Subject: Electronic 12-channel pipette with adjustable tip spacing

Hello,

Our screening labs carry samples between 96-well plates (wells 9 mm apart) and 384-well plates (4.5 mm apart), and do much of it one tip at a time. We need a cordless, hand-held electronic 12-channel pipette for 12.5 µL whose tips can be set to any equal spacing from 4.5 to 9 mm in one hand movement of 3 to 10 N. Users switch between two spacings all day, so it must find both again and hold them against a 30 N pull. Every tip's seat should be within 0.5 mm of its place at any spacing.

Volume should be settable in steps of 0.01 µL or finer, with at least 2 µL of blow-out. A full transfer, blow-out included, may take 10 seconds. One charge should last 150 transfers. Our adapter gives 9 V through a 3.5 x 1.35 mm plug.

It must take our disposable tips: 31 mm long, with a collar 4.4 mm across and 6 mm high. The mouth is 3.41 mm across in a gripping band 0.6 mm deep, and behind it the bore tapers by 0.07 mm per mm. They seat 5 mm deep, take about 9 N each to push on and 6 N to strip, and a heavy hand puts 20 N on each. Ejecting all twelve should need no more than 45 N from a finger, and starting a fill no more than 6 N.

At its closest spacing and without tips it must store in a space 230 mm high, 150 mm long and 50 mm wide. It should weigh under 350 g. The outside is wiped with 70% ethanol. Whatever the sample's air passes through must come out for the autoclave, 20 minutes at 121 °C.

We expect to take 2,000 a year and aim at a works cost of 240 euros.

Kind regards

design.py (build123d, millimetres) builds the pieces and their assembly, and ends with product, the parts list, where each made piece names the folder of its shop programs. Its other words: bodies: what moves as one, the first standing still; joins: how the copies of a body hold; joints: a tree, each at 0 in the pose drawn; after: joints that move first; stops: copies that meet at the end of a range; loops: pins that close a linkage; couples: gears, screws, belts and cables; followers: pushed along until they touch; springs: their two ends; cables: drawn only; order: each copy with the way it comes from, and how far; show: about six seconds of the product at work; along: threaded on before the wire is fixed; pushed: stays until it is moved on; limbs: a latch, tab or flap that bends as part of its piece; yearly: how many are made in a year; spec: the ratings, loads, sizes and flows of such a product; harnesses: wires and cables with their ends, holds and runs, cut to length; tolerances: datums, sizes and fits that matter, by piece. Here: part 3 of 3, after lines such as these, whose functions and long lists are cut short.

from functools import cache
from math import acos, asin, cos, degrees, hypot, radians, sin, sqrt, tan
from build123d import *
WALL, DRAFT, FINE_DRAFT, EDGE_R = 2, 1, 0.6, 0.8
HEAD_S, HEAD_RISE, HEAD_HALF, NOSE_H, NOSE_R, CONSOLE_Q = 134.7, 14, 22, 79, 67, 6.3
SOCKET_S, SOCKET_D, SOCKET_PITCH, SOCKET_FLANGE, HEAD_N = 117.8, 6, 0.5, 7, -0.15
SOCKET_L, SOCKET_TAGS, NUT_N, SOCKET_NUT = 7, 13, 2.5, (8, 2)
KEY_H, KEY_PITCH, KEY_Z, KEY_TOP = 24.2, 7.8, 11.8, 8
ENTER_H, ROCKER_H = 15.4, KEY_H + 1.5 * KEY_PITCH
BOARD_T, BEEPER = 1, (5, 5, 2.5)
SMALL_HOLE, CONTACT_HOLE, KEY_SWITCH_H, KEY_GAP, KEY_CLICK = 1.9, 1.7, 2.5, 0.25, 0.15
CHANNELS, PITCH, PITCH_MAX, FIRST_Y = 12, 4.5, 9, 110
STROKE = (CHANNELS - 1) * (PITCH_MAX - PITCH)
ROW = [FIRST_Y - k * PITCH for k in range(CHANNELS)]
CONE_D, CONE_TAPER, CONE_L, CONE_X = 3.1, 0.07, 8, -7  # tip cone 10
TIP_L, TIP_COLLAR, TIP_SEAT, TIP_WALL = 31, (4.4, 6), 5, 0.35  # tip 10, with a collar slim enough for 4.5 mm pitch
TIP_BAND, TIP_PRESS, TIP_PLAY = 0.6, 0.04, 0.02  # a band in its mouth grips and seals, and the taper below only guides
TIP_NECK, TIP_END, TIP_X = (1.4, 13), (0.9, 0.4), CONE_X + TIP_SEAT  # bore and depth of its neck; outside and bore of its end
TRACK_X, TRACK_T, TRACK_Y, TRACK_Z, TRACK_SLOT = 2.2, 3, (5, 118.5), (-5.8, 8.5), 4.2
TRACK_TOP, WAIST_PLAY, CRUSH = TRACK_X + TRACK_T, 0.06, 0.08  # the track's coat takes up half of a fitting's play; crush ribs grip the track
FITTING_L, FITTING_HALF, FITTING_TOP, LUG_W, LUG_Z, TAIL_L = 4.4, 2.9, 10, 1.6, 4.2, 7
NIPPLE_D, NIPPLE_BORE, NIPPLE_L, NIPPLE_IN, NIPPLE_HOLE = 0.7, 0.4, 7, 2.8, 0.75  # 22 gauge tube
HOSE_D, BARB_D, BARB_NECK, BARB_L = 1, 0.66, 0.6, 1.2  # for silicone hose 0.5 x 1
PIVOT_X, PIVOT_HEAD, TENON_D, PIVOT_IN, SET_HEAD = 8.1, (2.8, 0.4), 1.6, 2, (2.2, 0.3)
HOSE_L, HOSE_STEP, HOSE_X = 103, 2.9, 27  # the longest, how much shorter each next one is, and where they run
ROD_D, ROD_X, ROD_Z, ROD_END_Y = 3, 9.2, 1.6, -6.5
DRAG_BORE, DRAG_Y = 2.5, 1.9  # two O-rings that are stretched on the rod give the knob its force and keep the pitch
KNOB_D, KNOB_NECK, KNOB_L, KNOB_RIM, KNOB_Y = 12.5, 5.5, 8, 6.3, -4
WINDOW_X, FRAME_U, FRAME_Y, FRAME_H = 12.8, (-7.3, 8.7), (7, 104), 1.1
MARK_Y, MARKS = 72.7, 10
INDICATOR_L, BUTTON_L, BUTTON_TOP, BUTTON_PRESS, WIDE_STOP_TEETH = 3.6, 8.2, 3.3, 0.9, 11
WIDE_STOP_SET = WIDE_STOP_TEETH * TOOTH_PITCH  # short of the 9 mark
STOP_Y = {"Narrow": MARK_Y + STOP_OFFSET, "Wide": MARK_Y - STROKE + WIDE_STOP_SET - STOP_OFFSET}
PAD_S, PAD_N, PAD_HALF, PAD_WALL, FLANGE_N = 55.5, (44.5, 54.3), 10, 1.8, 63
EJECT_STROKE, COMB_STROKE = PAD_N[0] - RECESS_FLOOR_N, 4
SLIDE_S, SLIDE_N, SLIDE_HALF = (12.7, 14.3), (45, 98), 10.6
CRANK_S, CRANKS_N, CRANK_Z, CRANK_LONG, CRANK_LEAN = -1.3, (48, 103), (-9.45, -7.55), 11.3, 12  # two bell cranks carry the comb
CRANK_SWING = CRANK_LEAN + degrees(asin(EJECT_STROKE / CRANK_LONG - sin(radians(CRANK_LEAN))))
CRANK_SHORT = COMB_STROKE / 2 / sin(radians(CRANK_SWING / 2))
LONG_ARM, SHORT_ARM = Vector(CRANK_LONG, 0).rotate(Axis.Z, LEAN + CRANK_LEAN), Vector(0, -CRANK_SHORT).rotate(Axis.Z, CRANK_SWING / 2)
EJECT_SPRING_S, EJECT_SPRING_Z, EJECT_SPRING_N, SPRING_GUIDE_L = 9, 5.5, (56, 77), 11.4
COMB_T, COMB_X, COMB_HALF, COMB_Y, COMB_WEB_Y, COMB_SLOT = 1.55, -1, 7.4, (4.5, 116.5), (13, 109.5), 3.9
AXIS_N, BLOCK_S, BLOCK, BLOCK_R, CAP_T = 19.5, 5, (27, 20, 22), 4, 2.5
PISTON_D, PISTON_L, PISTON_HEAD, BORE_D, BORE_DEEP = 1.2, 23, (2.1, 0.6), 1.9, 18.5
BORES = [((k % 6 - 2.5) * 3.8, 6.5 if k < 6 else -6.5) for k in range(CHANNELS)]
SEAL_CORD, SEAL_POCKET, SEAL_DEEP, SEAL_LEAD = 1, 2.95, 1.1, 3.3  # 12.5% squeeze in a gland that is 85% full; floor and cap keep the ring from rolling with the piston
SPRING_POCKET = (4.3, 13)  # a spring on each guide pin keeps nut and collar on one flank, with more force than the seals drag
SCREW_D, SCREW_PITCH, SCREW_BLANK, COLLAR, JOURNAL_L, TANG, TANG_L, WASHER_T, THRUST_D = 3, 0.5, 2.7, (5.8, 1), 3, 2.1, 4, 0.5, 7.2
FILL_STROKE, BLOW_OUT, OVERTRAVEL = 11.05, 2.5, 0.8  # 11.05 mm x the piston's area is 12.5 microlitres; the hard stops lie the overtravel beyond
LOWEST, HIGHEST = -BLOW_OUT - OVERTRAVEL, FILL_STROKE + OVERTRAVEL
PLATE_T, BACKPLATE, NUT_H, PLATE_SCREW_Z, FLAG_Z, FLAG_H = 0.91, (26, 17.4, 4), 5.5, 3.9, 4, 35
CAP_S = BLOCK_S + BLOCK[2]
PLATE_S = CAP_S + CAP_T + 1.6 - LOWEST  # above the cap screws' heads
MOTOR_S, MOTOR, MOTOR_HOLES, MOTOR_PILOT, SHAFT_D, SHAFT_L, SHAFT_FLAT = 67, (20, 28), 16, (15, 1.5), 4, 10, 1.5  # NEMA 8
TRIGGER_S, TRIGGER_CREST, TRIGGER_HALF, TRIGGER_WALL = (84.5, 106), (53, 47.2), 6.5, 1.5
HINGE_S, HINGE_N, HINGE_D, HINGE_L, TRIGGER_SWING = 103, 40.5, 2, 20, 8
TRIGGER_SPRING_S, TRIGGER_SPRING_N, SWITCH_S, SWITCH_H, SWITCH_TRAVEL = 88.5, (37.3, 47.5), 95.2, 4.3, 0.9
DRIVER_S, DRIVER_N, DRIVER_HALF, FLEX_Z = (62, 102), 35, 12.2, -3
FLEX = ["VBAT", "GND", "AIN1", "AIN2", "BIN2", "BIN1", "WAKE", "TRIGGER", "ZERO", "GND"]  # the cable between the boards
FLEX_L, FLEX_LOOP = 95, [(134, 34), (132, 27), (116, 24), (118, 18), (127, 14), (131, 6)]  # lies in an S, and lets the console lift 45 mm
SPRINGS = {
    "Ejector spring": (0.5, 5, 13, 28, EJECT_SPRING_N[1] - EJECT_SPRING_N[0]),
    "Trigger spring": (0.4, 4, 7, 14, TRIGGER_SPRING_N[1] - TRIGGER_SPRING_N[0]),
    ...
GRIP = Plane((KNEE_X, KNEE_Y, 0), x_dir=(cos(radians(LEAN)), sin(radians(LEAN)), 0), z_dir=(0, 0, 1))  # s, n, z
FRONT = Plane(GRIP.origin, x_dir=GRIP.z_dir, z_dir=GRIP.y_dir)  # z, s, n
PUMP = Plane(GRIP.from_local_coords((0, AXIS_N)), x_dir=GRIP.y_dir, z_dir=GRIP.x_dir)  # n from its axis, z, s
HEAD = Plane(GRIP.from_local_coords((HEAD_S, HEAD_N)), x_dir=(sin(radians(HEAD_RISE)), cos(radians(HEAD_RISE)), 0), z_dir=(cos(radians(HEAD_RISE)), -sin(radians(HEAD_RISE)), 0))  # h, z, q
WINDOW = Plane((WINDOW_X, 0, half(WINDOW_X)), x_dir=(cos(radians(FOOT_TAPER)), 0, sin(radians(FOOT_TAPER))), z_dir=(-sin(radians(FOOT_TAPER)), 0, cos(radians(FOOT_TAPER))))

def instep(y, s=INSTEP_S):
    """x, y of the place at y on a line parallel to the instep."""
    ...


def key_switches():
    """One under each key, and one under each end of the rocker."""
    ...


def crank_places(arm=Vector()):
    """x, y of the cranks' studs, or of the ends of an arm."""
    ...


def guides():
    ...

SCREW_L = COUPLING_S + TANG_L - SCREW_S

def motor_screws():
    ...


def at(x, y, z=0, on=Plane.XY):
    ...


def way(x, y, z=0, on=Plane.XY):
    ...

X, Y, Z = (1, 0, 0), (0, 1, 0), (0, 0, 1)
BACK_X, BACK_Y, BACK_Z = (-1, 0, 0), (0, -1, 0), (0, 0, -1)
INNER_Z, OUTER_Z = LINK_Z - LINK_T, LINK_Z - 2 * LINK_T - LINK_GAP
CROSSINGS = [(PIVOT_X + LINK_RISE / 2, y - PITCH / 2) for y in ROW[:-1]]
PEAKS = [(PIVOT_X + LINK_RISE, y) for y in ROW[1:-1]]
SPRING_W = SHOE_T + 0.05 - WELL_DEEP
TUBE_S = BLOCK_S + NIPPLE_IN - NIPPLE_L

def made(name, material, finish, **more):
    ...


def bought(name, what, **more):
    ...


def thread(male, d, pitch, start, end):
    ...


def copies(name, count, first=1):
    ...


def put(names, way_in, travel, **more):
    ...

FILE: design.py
def slide(name, on, moves, place_at, axis, span, **more):
    return {"name": name, "type": "slide", "on": on, "moves": moves, "at": place_at, "axis": axis, "range": span, **more}


def hinge(name, on, moves, place_at, axis, **more):
    return {"name": name, "type": "hinge", "on": on, "moves": moves, "at": place_at, "axis": axis, **more}


def spring(name, fixed, start, moving, end):
    return {"copy": name, "from": [fixed, start], "to": [moving, end]}


def wires(name, after, ends, length, cores):
    first, second = ends
    return {"name": name, "after": after, "ends": ends, "runs": [[first, length, second]], "wires": [[net, f"{first}.{k}", f"{second}.{k}", size, amps] for k, (net, size, amps) in enumerate(cores, 1)]}


def hose(k):
    bore = 5 - k // 2 + 6 * (k % 2)
    ends = {
        "pump": {"on": f"Nipple-{CHANNELS + bore + 1}", "by": "fitting", "at": at(*BORES[bore], TUBE_S, PUMP), "out": BACK_ALONG},
        "tip": {"on": f"Nipple-{k + 1}", "by": "fitting", "at": at(FITTING_TOP - NIPPLE_IN + NIPPLE_L, ROW[k]), "out": UP}}
    return {"name": f"Hose {k + 1}", "after": "@manifold", "ends": ends, "runs": [["pump", HOSE_L - k * HOSE_STEP, at(HOSE_X, 40, BORES[bore][1] / 3), at(min(HOSE_X, instep(ROW[k] - 10)[0] - 6.5), ROW[k] - 10, BORES[bore][1] / 5), "tip"]], "cables": [{"kind": "silicone hose", "d": HOSE_D, "from": "pump", "to": "tip"}]}


def act(name, joint, end, grip_copy, grip_at, by, curve):
    return {"act": name, "joint": joint, "from": curve[0][0], "to": end, "grip": grip_copy, "at": grip_at, "hold": "Housing-1", "by": by, "curve": curve, "source": "worked"}


WHITE, BLACK = "#e4e4e6 plastic", "#232326 plastic"
MOTOR_NAME = "NEMA 8 stepper motor 20 x 28, D shaft 4 x 10, 4.8 V 0.2 A a phase, 2 W, 0.016 N m"
SWITCH_NAME = "tactile switch 6.2 x 6.2 x 4.3, soft actuator, makes at 0.55 of 0.9 travel, surface mount, 1.6 N"
KEY_SWITCH_NAME = "tactile switch PTS810, 4.2 x 3.2 x 2.5, steel snap dome, 0.15 travel, surface mount, 1.6 N"
KEY_SWITCHES, KEY_BUTTONS, ENTER = copies("Key switch", len(key_switches())), copies("Key button", len(key_switches())), key_switches().index((ENTER_H, 0))
GAPS, LAST = range(CHANNELS - 1), CHANNELS - 1
FITTINGS = [*copies("Fitting", LAST), "End fitting-1"]
TIPS = copies("Tip", CHANNELS)
TAPERS = [[*pair] for pair in zip(TIPS, FITTINGS)]
INNER_LINKS, OUTER_LINKS = [*copies("Link", LAST - 1), "Half link-1"], ["Outer half link-1", *copies("Outer link", LAST - 1)]
CRANKS = ["rear crank", "front crank"]
CARRIERS = ["frame", *[f"fitting {k + 2}" for k in GAPS]]
UP, TOE, SIDE_WAY, ALONG, FORWARD, OUT = way(*X), way(*Y), way(*Z), way(*X, GRIP), way(*Y, GRIP), way(*Z, WINDOW)
DOWN, HEEL, COVER_WAY, BACK_ALONG, REARWARD, IN = ([-v for v in w] for w in (UP, TOE, SIDE_WAY, ALONG, FORWARD, OUT))
OVER, UNDER, NOSE = way(*Z, HEAD), way(*BACK_Z, HEAD), way(*X, HEAD)
TURNS = 360 / SCREW_PITCH  # degrees of the motor for a millimetre
KEY_ROOT = 6.4  # from the middle of the enter key to its web
KEY_SWING = degrees((KEY_GAP + KEY_CLICK) / KEY_ROOT)
WIDE_OPEN = {"wide press": BUTTON_PRESS, "wide stop": WIDE_STOP_SET}

product = {
    "name": "Electronic 12-channel pipette, 12.5 µL, tip pitch 4.5 to 9 mm",
    "yearly": 2000,
    "pieces": dict([
        *[made(name, "PC-ABS", WHITE) for name in ("Housing", "Cover", "Console", "Battery box")],
        made("Ring", "ABS", "#a81c18 plastic"),
        made("Keypad", "silicone", "#d6d6d8 plastic"),
        *[made(name, "ABS", BLACK) for name in ("Window frame", "Stop rail", "Trigger")],
        *[made(name, "acetal (POM)", BLACK) for name in ("Ejector trigger", "Crank", "Wide stop", "Narrow stop", "Shoe", "Indicator")],
        made("Knob", "acetal (POM)", "white plastic"),
        made("Backplate", "PEEK", "#c9b896 plastic", threads=[thread(False, SCREW_D, SCREW_PITCH, (0, 0, 0), (0, 0, NUT_H))]),
        *[made(name, "PEEK", BLACK) for name in ("Fitting", "End fitting")],
        *[made(name, "PEI", "#c98a2b plastic") for name in ("Cylinder block", "Cylinder cap")],
        *[made(name, "stainless steel 304", "stainless steel") for name in ("Nipple", "Link", "Half link", "Outer link", "Outer half link", "Piston", "Piston plate")],
        made("Pivot pin", "brass C260", "brass"), made("Rivet", "brass C260", "brass", set=True),
        made("Lead screw", "stainless steel 304", "stainless steel", threads=[thread(True, SCREW_D, SCREW_PITCH, (0, 0, 1), (0, 0, SCREW_L - TANG_L - 0.3))]),
        made("Rod", "stainless steel 303", "stainless steel"),
        made("Coupling", "brass C360", "brass"),
        made("Track", "aluminium 6061-T6", "aluminium"),
        made("Comb", "aluminium 6063-T6", "aluminium"),
        made("Motor plate", "aluminium 5052-H32", "aluminium"),
        made("Divider", "PC", "clear"),
        *[made(name, "brass C260", "nickel") for name in ("Battery contact", "Bridge contact")],
        made("Battery spring", "spring steel", "nickel"),
        *[made(name, "FR4", "green plastic") for name in ("Main board", "Driver board")],
        *[made(name, "stainless steel 304", "stainless steel") for name in ("Ejector spring", "Trigger spring", "Stop spring", "Piston spring")],
        bought("Display", "chip-on-glass LCD 35 x 19 in a frame, flat leads, 2 x 8 characters, I2C, 3.3 V, 0.002 W", material="glass", finish="#555a50 plastic", grams=4),
        bought("Beeper", "magnetic buzzer 5 x 5 x 2.5, surface mount, 3 V 0.1 W", material="PBT-GF30", finish="black plastic", grams=0.15),
        bought("Battery", "NiMH battery 2.4 V 210 mAh, a stick of two cells, 10.5 x 41", material="steel", finish="green plastic", grams=11),
        bought("Socket", "DC barrel socket 3.5 x 1.35 for panels, M6 x 0.5, 12 V 1 A", material="brass", finish="nickel", grams=1, threads=[thread(True, SOCKET_D, SOCKET_PITCH, (0, 0, 1), (0, 0, SOCKET_L))]),
        bought("Socket nut", "panel nut M6 x 0.5, 8 across flats", material="brass", finish="nickel", grams=0.5, threads=[thread(False, SOCKET_D, SOCKET_PITCH, (0, 0, 0), (0, 0, SOCKET_NUT[1]))]),
        bought("Motor", MOTOR_NAME, material="laminated steel", finish="black paint", grams=58, threads=[thread(False, 2, 0.4, (*p, 0), (*p, 3)) for p in motor_screws()]),
        bought("Motor shaft", MOTOR_NAME, material="stainless steel 303", finish="ground steel", grams=2),
        bought("Trigger switch", SWITCH_NAME, material="PA6", finish="black plastic", grams=0.25),
        bought("Switch button", SWITCH_NAME, material="acetal", finish="grey plastic", grams=0.03),
        *[bought(name, f"ORING {bore:g}x{SEAL_CORD}", material="rubber FKM", finish="black rubber") for name, bore in (("O-ring", PISTON_D), ("Drag ring", DRAG_BORE))],
        *[bought(name, what, finish="stainless steel") for name, what in {
            "Shell screw": "TAPPING 2.2x8", "Small screw": "TAPPING 1.7x4.5", "Nose screw": "TAPPING 1.7x6.5", "Cap screw": "ISO7045 M2x8", "Motor screw": "ISO7045 M2x4",
            "Knob screw": "ISO7045 M1.6x8", "Set screw": "ISO4026 M2.5x3", "Guide pin": "ISO2338 2x45", "Rod pin": "ISO2338 1x5", "Trigger pin": "ISO2338 2x20"}.items()],
        bought("Thrust washer", "carbon-filled PTFE washer 3.2 x 7 x 0.5", material="PTFE", finish="black plastic", grams=0.03),
        bought("Key switch", KEY_SWITCH_NAME, material="PA6", finish="black plastic", grams=0.05),
        bought("Key button", KEY_SWITCH_NAME, material="PA6", finish="grey plastic", grams=0.01),
        bought("Tip", "disposable pipette tip 12.5 µL, 31 long, for 384-well racks", material="PP medical", finish="clear", grams=0.07, prop=True),
    ]),
    "bodies": {
        "frame": ["Housing-1"],
        **{CARRIERS[k]: [FITTINGS[k], f"Nipple-{k + 1}", f"Pivot pin-{k + 1}"] + (["Rod-1", "Rod pin-1", "Knob-1", "Knob screw-1"] if k == LAST else []) for k in range(1, CHANNELS)},
        **{f"inner link {k + 1}": [INNER_LINKS[k], f"Rivet-{k + 1}"] + ([f"Rivet-{k + CHANNELS}"] if k < LAST - 1 else []) for k in GAPS},
        **{f"outer link {k + 1}": [OUTER_LINKS[k]] for k in GAPS},
        "indicator": ["Indicator-1"], "wide shoe": ["Shoe-1"], "wide button": ["Wide stop-1"], "narrow shoe": ["Shoe-2"], "narrow button": ["Narrow stop-1"],
        "ejector": ["Ejector trigger-1"], "rear crank": ["Crank-1"], "front crank": ["Crank-2"], "comb": ["Comb-1"], "trigger": ["Trigger-1"], "switch button": ["Switch button-1"],
        "key button": [KEY_BUTTONS[ENTER]], **{f"tip {k + 1}": [name] for k, name in enumerate(TIPS)},
        "rotor": ["Motor shaft-1", "Coupling-1", "Set screw-1", "Lead screw-1"],  # the screw's square floats in the coupling, with 4 degrees of play
        "pistons": ["Backplate-1", "Piston plate-1", *copies("Small screw", 2, 5), *copies("Piston", CHANNELS)],  # each piston floats sideways to find its seal
    },

    "joins": [
        ["Ring-1", "Housing-1", "snap"], ["Ring-1", "Cover-1", "snap"],
        ["Battery box-1", "Housing-1", "snap"],  # a drawer: a thumb's push of some 13 N takes it over its catch and right out
        ["Bridge contact-1", "Battery box-1", "press"], ["Track-1", "Housing-1", "press"],
        ["Socket-1", "Housing-1", "glue"],  # against turning
        ["Window frame-1", "Housing-1", "glue"], ["Stop rail-1", "Window frame-1", "glue"],  # the rail from behind, at its tabs
        *[[name, "Main board-1", "solder"] for name in ("Display-1", "Beeper-1", *KEY_SWITCHES, *copies("Battery contact", 2))], ["Trigger switch-1", "Driver board-1", "solder"],
        *[[spring_copy, post, "solder"] for spring_copy, post in zip(copies("Battery spring", 2), copies("Battery contact", 2))],
        *[[name, seat, "glue"] for name, seat in zip(copies("Nipple", 2 * CHANNELS), FITTINGS + ["Cylinder block-1"] * CHANNELS)],  # bottomed on a shoulder, then sealed with heat-cured needle epoxy
        *[[name, "Cylinder block-1", "glue"] for name in copies("Guide pin", 2)], ["Rod pin-1", "End fitting-1", "glue"],  # the same epoxy
        *[[name, seat, "press"] for name, seat in zip(copies("Pivot pin", CHANNELS), FITTINGS)],  # knurled
        *[[name, link, "stake"] for name, link in zip(copies("Rivet", 2 * LAST - 1), 2 * INNER_LINKS)],
        *[[*pair, "glue"] for pair in (("Set screw-1", "Coupling-1"), ("Knob screw-1", "Rod-1"), ("Socket nut-1", "Socket-1"), *[(name, "Motor-1") for name in copies("Motor screw", 4)])],  # thread lock
    ],
    "joints": [
        slide("pitch", "frame", CARRIERS[LAST], at(TRACK_X, ROW[LAST]), HEEL, [0, STROKE], after=WIDE_OPEN, holds_by=["Drag ring-1", "Rod-1"]),
        *[slide(CARRIERS[k], "frame", CARRIERS[k], at(TRACK_X, ROW[k]), HEEL, [0, k * (PITCH_MAX - PITCH)]) for k in range(1, LAST)],
        *[hinge(f"inner link {k + 1}", CARRIERS[k], f"inner link {k + 1}", at(PIVOT_X, ROW[k], INNER_Z), COVER_WAY) for k in GAPS],
        *[hinge(f"outer link {k + 1}", CARRIERS[k + 1], f"outer link {k + 1}", at(PIVOT_X, ROW[k + 1], OUTER_Z), SIDE_WAY) for k in GAPS],
        slide("indicator", "frame", "indicator", at(0, MARK_Y, SPRING_W, WINDOW), HEEL, [0, STROKE]),
        slide("wide stop", "frame", "wide shoe", at(0, STOP_Y["Wide"], SPRING_W, WINDOW), HEEL, [WIDE_STOP_SET - STROKE, WIDE_STOP_SET], after={"wide press": BUTTON_PRESS}, holds_by=["Wide stop-1", "Window frame-1"]),  # both stops lock only tooth by tooth, each 0.1 mm of pitch
        slide("wide press", "wide shoe", "wide button", at(0, STOP_Y["Wide"], 0, WINDOW), IN, [0, BUTTON_PRESS]),
        slide("narrow stop", "frame", "narrow shoe", at(0, STOP_Y["Narrow"], SPRING_W, WINDOW), HEEL, [0, STROKE], after={**WIDE_OPEN, "pitch": STROKE, "narrow press": BUTTON_PRESS}, holds_by=["Narrow stop-1", "Window frame-1"]),
        slide("narrow press", "narrow shoe", "narrow button", at(0, STOP_Y["Narrow"], 0, WINDOW), IN, [0, BUTTON_PRESS]),
        slide("eject", "frame", "ejector", at(SLIDE_S[1], FLANGE_N, 0, GRIP), REARWARD, [0, EJECT_STROKE]),
        *[hinge(name, "frame", name, at(*p, CRANK_Z[1] - 1), COVER_WAY) for name, p in zip(CRANKS, crank_places())],
        hinge("comb", CRANKS[1], "comb", at(*crank_places(SHORT_ARM)[1], COMB_T / 2 - COMB_HALF), SIDE_WAY),
        hinge("trigger", "frame", "trigger", at(HINGE_S, HINGE_N, 0, GRIP), SIDE_WAY, range=[0, TRIGGER_SWING]),
        slide("switch", "frame", "switch button", at(SWITCH_S, DRIVER_N + BOARD_T + SWITCH_H, 0, GRIP), REARWARD, [0, SWITCH_TRAVEL]),
        slide("key switch", "frame", "key button", at(ENTER_H, 0, BOARD_T + KEY_SWITCH_H, HEAD), UNDER, [0, KEY_CLICK]),
        hinge("motor", "frame", "rotor", at(0, 0, MOTOR_S, PUMP), BACK_ALONG, range=[LOWEST * TURNS, HIGHEST * TURNS]),
        slide("pistons", "frame", "pistons", at(0, 0, PLATE_S, PUMP), ALONG, [LOWEST, HIGHEST]),
        *[slide(f"tip {k + 1}", CARRIERS[k], f"tip {k + 1}", at(TIP_X, y), DOWN, [0, TIP_SEAT], loose=True, holds_by=TAPERS[k]) for k, y in enumerate(ROW)],
    ],
    "loops": [  # the pivots' play is left out: at its worst it puts a middle tip 0.1 mm off at 9 mm pitch, and 0.35 mm near 5
        *[{"between": [f"inner link {k + 1}", f"outer link {k + 1}"], "at": at(*p, INNER_Z), "axis": SIDE_WAY} for k, p in enumerate(CROSSINGS)],
        *[{"between": [f"inner link {k + 1}", f"outer link {k + 2}"], "at": at(*p, INNER_Z), "axis": SIDE_WAY} for k, p in enumerate(PEAKS)],
        {"type": "slot", "between": ["indicator", CARRIERS[LAST]], "at": at(WINDOW_X + 0.4, ROW[LAST], 7), "axis": SIDE_WAY, "along": UP},
        {"between": ["comb", CRANKS[0]], "at": at(*crank_places(SHORT_ARM)[0], COMB_T / 2 - COMB_HALF), "axis": SIDE_WAY},
        *[{"type": "slot", "between": ["ejector", name], "at": at(*p, CRANK_Z[1] - 1), "axis": SIDE_WAY, "along": ALONG} for name, p in zip(CRANKS, crank_places(LONG_ARM))],
    ],
    "couples": [{"follows": "pistons", "drive": "motor", "ratio": 1 / TURNS, "between": ["Backplate-1", "Lead screw-1"]}],
    "followers": [
        {"joint": "switch", "between": ["Switch button-1", "Trigger-1"], "toward": -1},
        {"joint": "key switch", "between": [KEY_BUTTONS[ENTER], "Keypad-1"], "toward": -1},
        *[{"joint": f"tip {k + 1}", "between": [name, "Comb-1"], "pushed": True} for k, name in enumerate(TIPS)],
    ],
    "stops": [{"joint": joint, "at": value, "between": pair} for joint, value, *pair in [
        ("pitch", 0, "Indicator-1", "Narrow stop-1"), ("pitch", STROKE, "Indicator-1", "Wide stop-1"),
        ("wide stop", WIDE_STOP_SET, "Shoe-1", "Window frame-1"), ("wide stop", WIDE_STOP_SET - STROKE, "Wide stop-1", "Indicator-1"),
        ("narrow stop", 0, "Narrow stop-1", "Window frame-1"), ("narrow stop", STROKE, "Narrow stop-1", "Indicator-1"),
        ("wide press", 0, "Wide stop-1", "Window frame-1"), ("wide press", BUTTON_PRESS, "Wide stop-1", "Shoe-1"),
        ("narrow press", 0, "Narrow stop-1", "Window frame-1"), ("narrow press", BUTTON_PRESS, "Narrow stop-1", "Shoe-2"),
        ("eject", 0, "Ejector trigger-1", "Housing-1"), ("eject", EJECT_STROKE, "Ejector trigger-1", "Housing-1"),
        ("trigger", 0, "Trigger-1", "Housing-1"), ("trigger", TRIGGER_SWING, "Trigger-1", "Housing-1"),
        ("pistons", LOWEST, "Piston plate-1", "Cap screw-1"), ("pistons", HIGHEST, "Backplate-1", "Coupling-1")]],
    "limbs": [{"name": "key", "of": "Keypad-1", "box": [[ENTER_H - 3.4, -KEY_ROOT, BOARD_T + 2], [ENTER_H + 3.4, KEY_ROOT, KEY_TOP + 1]], "at": at(ENTER_H, -KEY_ROOT, CONSOLE_Q - WALL - 0.4, HEAD), "axis": way(*BACK_X, HEAD), "range": [0, KEY_SWING]}],
    "springs": [
        spring("Ejector spring-1", "frame", at(EJECT_SPRING_S, EJECT_SPRING_N[0], EJECT_SPRING_Z, GRIP), "ejector", at(EJECT_SPRING_S, EJECT_SPRING_N[1], EJECT_SPRING_Z, GRIP)),
        spring("Trigger spring-1", "frame", at(TRIGGER_SPRING_S, TRIGGER_SPRING_N[0], 0, GRIP), "trigger", at(TRIGGER_SPRING_S, TRIGGER_SPRING_N[1], 0, GRIP)),
        *[spring(f"Stop spring-{k}", f"{name.lower()} shoe", at(0, STOP_Y[name], SPRING_W, WINDOW), f"{name.lower()} button", at(0, STOP_Y[name], SPRING_W + SPRINGS["Stop spring"][4], WINDOW)) for k, name in ((1, "Wide"), (2, "Narrow"))],
        *[spring(name, "frame", at(*p, CAP_S - SPRING_POCKET[1], PUMP), "pistons", at(*p, PLATE_S, PUMP)) for name, p in zip(copies("Piston spring", 2), guides())],
    ],
    "order": [
        {"put": ["Housing-1"]},
        {"group": "window", "steps": [
            {"put": ["Window frame-1"]}, put(["Wide stop-1", "Narrow stop-1"], IN, 12), put(copies("Stop spring", 2), IN, 12), put(copies("Shoe", 2), IN, 12),
            {"group": "rail", "steps": [{"put": ["Stop rail-1"]}, put("Indicator-1", HEEL, 75)]}, put("@rail", IN, 12)]},
        put("@window", OUT, 15),
        put("Socket-1", REARWARD, 15), {"put": ["Socket nut-1"], "path": [way(0, 12, 0, GRIP), way(50, 0, 0, GRIP)]},
        {"group": "driver", "steps": [{"put": ["Driver board-1"]}, put(["Trigger switch-1", "Switch button-1"], FORWARD, 8)]},
        put("@driver", COVER_WAY, 40),
        {"group": "trigger", "steps": [{"put": ["Trigger-1"]}, put("Trigger pin-1", COVER_WAY, 22), put("Trigger spring-1", REARWARD, 12)]},
        put("@trigger", COVER_WAY, 35),
        {"group": "pump", "steps": [
            {"put": ["Cylinder block-1"]}, put(copies("Nipple", CHANNELS, CHANNELS + 1), BACK_ALONG, 8), put([*copies("O-ring", CHANNELS), *copies("Guide pin", 2), "Thrust washer-1"], ALONG, 22),
            put("Lead screw-1", ALONG, 32), put("Thrust washer-2", ALONG, 32), put("Cylinder cap-1", ALONG, 32), put(copies("Cap screw", 4), ALONG, 35), put(copies("Piston spring", 2), ALONG, 45),
            {"group": "pistons", "steps": [{"put": ["Piston plate-1"]}, put(copies("Piston", CHANNELS), ALONG, 25), put("Backplate-1", ALONG, 5), put(copies("Small screw", 2, 5), BACK_ALONG, 28)]},
            put("@pistons", ALONG, 45),  # drawn down by turning the lead screw
            {"group": "drive", "steps": [
                {"put": ["Motor-1", "Motor shaft-1"]}, put("Motor plate-1", BACK_ALONG, 12), put(copies("Motor screw", 4), BACK_ALONG, 12), put("Coupling-1", BACK_ALONG, 10), put("Set screw-1", COVER_WAY, 12)]},
            put("@drive", ALONG, 22)]},
        put("@pump", COVER_WAY, 35),
        {"group": "manifold", "steps": [
            {"put": ["Track-1"]}, *[put(name, HEEL, y) for name, y in zip(FITTINGS, ROW)], put(copies("Nipple", CHANNELS), UP, 8),
            {"group": "linkage", "steps": [{"put": INNER_LINKS[:1]}, *[put(name, COVER_WAY, 5) for name in INNER_LINKS[1:] + OUTER_LINKS], put(copies("Rivet", 2 * LAST - 1), COVER_WAY, 5)]},
            put("@linkage", COVER_WAY, 8), put(copies("Pivot pin", CHANNELS), COVER_WAY, 8), put("Rod-1", HEEL, 55), put("Rod pin-1", UP, 15), *[put(name, HEEL, 15) for name in copies("Drag ring", 2)], put("Divider-1", UP, 15)]},
        put("@manifold", COVER_WAY, 35),
        {"put": ["Comb-1"], "path": [way(-9.5, 0), way(0, 0, -30)]}, put(copies("Crank", 2), COVER_WAY, 20),
        {"group": "ejector", "steps": [{"put": ["Ejector trigger-1"]}, put("Ejector spring-1", REARWARD, 35)]},
        put("@ejector", COVER_WAY, 35),
        put("Cover-1", COVER_WAY, 25), put(copies("Shell screw", 3), COVER_WAY, 22), put("Ring-1", HEEL, 50),
        put("Knob-1", HEEL, 8), put("Knob screw-1", HEEL, 12),
        {"group": "board", "steps": [{"put": ["Main board-1"]}, put(["Display-1", "Beeper-1"], OVER, 6), *[put([*unit], OVER, 6) for unit in zip(KEY_SWITCHES, KEY_BUTTONS)], put(copies("Battery contact", 2), UNDER, 6), put(copies("Battery spring", 2), NOSE, 4)]},
        {"group": "console", "steps": [{"put": ["Console-1"]}, put("Keypad-1", UNDER, 14), put("@board", UNDER, 14), put(copies("Small screw", 4), UNDER, 18)]},
        put("@console", ALONG, 25), put(copies("Nose screw", 2), UNDER, 22),
        {"group": "batteries", "steps": [{"put": ["Battery box-1"]}, put("Bridge contact-1", OVER, 14), put(copies("Battery", 2), OVER, 14)]},
        put("@batteries", NOSE, 55),
        *[put(name, DOWN, 8) for name in TIPS],  # by the user
    ],
    "harnesses": [
        wires("Motor leads", "@pump", {"driver": {"board": "Driver board-1", "ref": "J2"}, "motor": {"on": "Motor-1", "by": "lead", "at": at(-3, 5, MOTOR_S + MOTOR[1], PUMP), "out": ALONG, "row": SIDE_WAY, "pitch": 1}},
              30, [("A1", "AWG28 black", 0.2), ("A2", "AWG28 green", 0.2), ("B1", "AWG28 red", 0.2), ("B2", "AWG28 blue", 0.2)]),
        wires("Charger leads", "@pump", {"main": {"board": "Main board-1", "ref": "J2"}, "socket": {"on": "Socket-1", "by": "solder", "at": at(0, SOCKET_S, HEAD_N + SOCKET_TAGS, FRONT), "out": FORWARD, "row": COVER_WAY, "pitch": 3}},
              55, [("+9V", "AWG28 red", 0.03), ("GND", "AWG28 black", 0.03)]),
        {"name": "Flex", "after": "@pump", "ends": {"driver": {"board": "Driver board-1", "ref": "J1"}, "main": {"board": "Main board-1", "ref": "J1"}},
         "runs": [["driver", FLEX_L, *[at(*p, FLEX_Z, GRIP) for p in FLEX_LOOP], "main"]], "cables": [{"kind": "FFC 10-way 0.5 pitch", "from": "driver", "to": "main", "cores": [[net, str(k), str(k), "white", 0.4 if k < 3 else 0.01] for k, net in enumerate(FLEX, 1)]}]},
        *[hose(k) for k in range(CHANNELS)],
    ],
    "tolerances": {
        "Track": {"datums": [[FIRST_Y, TRACK_SLOT, 0]], "features": [{"at": [FIRST_Y, TRACK_SLOT, z], "place": 0.015} for z in (0, TRACK_T)]},  # before its coat
        **{name: {"features": [{"at": [0, side * (FITTING_HALF - 0.4), z], "place": 0.01} for side in (-1, 1) for z in (TRACK_X - WAIST_PLAY / 2, TRACK_TOP + WAIST_PLAY / 2)]} for name in ("Fitting", "End fitting")},  # one disc cutter gives both flanks
        "Cylinder block": {"datums": [[0, BORES[0][1], BLOCK[2]]], "features": [{"at": [n + (BORE_D + SEAL_POCKET) / 4, z, BLOCK[2] - SEAL_DEEP], "place": 0.02} for n, z in BORES]},
    },
    "spec": {
        "grams": 300, "volts": 4.8, "watts": 2,
        "mates": [["Fitting-1", "tip cone 10"], ["End fitting-1", "tip cone 10"]],
        "wetted": ["Fitting-1", "Nipple-1", "Cylinder block-1", "Piston-1", "O-ring-1"], "meets": ["water", "ethanol", "autoclave"],  # by vapour only; pump and manifold lift out for the autoclave, the case and electronics are only wiped
        "flows": [{"of": "air", "bar": 0.05, "in": at(CONE_X + 1, ROW[0]), "out": at(*BORES[5], BLOCK_S + BLOCK[2] - BORE_DEEP + 1, PUMP), "bore": 0.35}],
        "work": [
            {"drive": "motor", "by": "motor", "out": "pistons", "travel": HIGHEST - LOWEST, "newtons": 22, "rated": 12},  # springs, and seals as they break away at a crawl; dispensing, the greased screw takes 6 of the 9.5 N mm that the motor gives at 300 rpm
            {"drive": "eject", "by": "hand", "out": "front crank", "travel": CRANK_SWING, "newtons": 36 * CRANK_SHORT},  # 36 N at the comb, six tips at a time
            {"drive": "pitch", "by": "hand", "out": "fitting 2", "travel": PITCH_MAX - PITCH, "newtons": 1}],
        "loads": [{"on": "Track-1", "newtons": 240, "way": UP}, {"joint": "pitch", "newtons": 30}, {"joint": "eject", "newtons": 40}],
        "acts": [
            act("key press", "key", KEY_SWING, "Keypad-1", at(ENTER_H, 0, KEY_TOP, HEAD), ["Keypad-1", [KEY_BUTTONS[ENTER], KEY_SWITCHES[ENTER]], "switch dome"], [[0, 0], [0.6 * KEY_SWING, 0.7], [0.85 * KEY_SWING, 2.5], [0.95 * KEY_SWING, 1.8], [KEY_SWING, 2.5]]),  # the dome lies inside the bought switch
            act("tip on", "tip 1", 0, TIPS[0], at(TIP_X - TIP_SEAT, ROW[0]), TAPERS[:1], [[TIP_SEAT, 0], [TIP_PRESS / CONE_TAPER, 0], [0, 9]]),
            act("stop press", "wide press", BUTTON_PRESS, "Wide stop-1", at(0, STOP_Y["Wide"], BUTTON_TOP, WINDOW), ["Stop spring-1"], [[0, 3.5], [BUTTON_PRESS, 5.4]]),
            act("stop slide", "wide stop", WIDE_STOP_SET, "Wide stop-1", at(-1, STOP_Y["Wide"] + BUTTON_L / 2, BUTTON_TOP - 0.6, WINDOW), ["Stop spring-1", "drag of the sprung shoe on its rail"], [[0, 1.8], [1, 1.3], [WIDE_STOP_SET, 1.3]]),
            act("trigger press", "trigger", TRIGGER_SWING, "Trigger-1", at(TRIGGER_S[0] + 3, TRIGGER_CREST[0] - 0.8, 0, GRIP), ["Trigger spring-1", "switch dome"], [[0, 2.4], [2.2, 2.8], [5.7, 4.2], [6.2, 3.9], [TRIGGER_SWING, 4.6]]),
            act("spread tips", "pitch", STROKE, "Knob-1", at(ROD_X, KNOB_Y - KNOB_RIM, ROD_Z), [[name, "Rod-1"] for name in copies("Drag ring", 2)], [[0, 5.5], [2, 5], [STROKE - 1, 5], [STROKE, 5.5]]),  # the rings run dry
            act("tip eject", "eject", EJECT_STROKE, "Ejector trigger-1", at(40, PAD_N[1], 0, GRIP), ["Ejector spring-1", ["Ejector trigger-1", "Crank-2"], *TAPERS], [[0, 4], [2.3, 5], [2.4, 28], [3.7, 6], [3.8, 29], [5.1, 7], [EJECT_STROKE, 9]]),  # cranks and slide are greased
        ],
    },
    "show": [
        {"move": {"wide press": BUTTON_PRESS}, "seconds": 0.2}, {"move": {"wide stop": WIDE_STOP_SET}, "seconds": 0.5}, {"move": {"wide press": 0}, "seconds": 0.2},
        {"move": {"trigger": TRIGGER_SWING}, "seconds": 0.2}, {"move": {"trigger": 0, "motor": FILL_STROKE / 2 * TURNS}, "seconds": 1.1},
        {"move": {"pitch": STROKE}, "seconds": 0.8},
        {"move": {"trigger": TRIGGER_SWING}, "seconds": 0.2}, {"move": {"trigger": 0, "motor": 0}, "seconds": 2.2},
        {"move": {"eject": EJECT_STROKE}, "seconds": 0.3}, {"move": {"eject": 0}, "seconds": 0.3}, {"move": {"pitch": 0}, "seconds": 0.6},
    ],
}
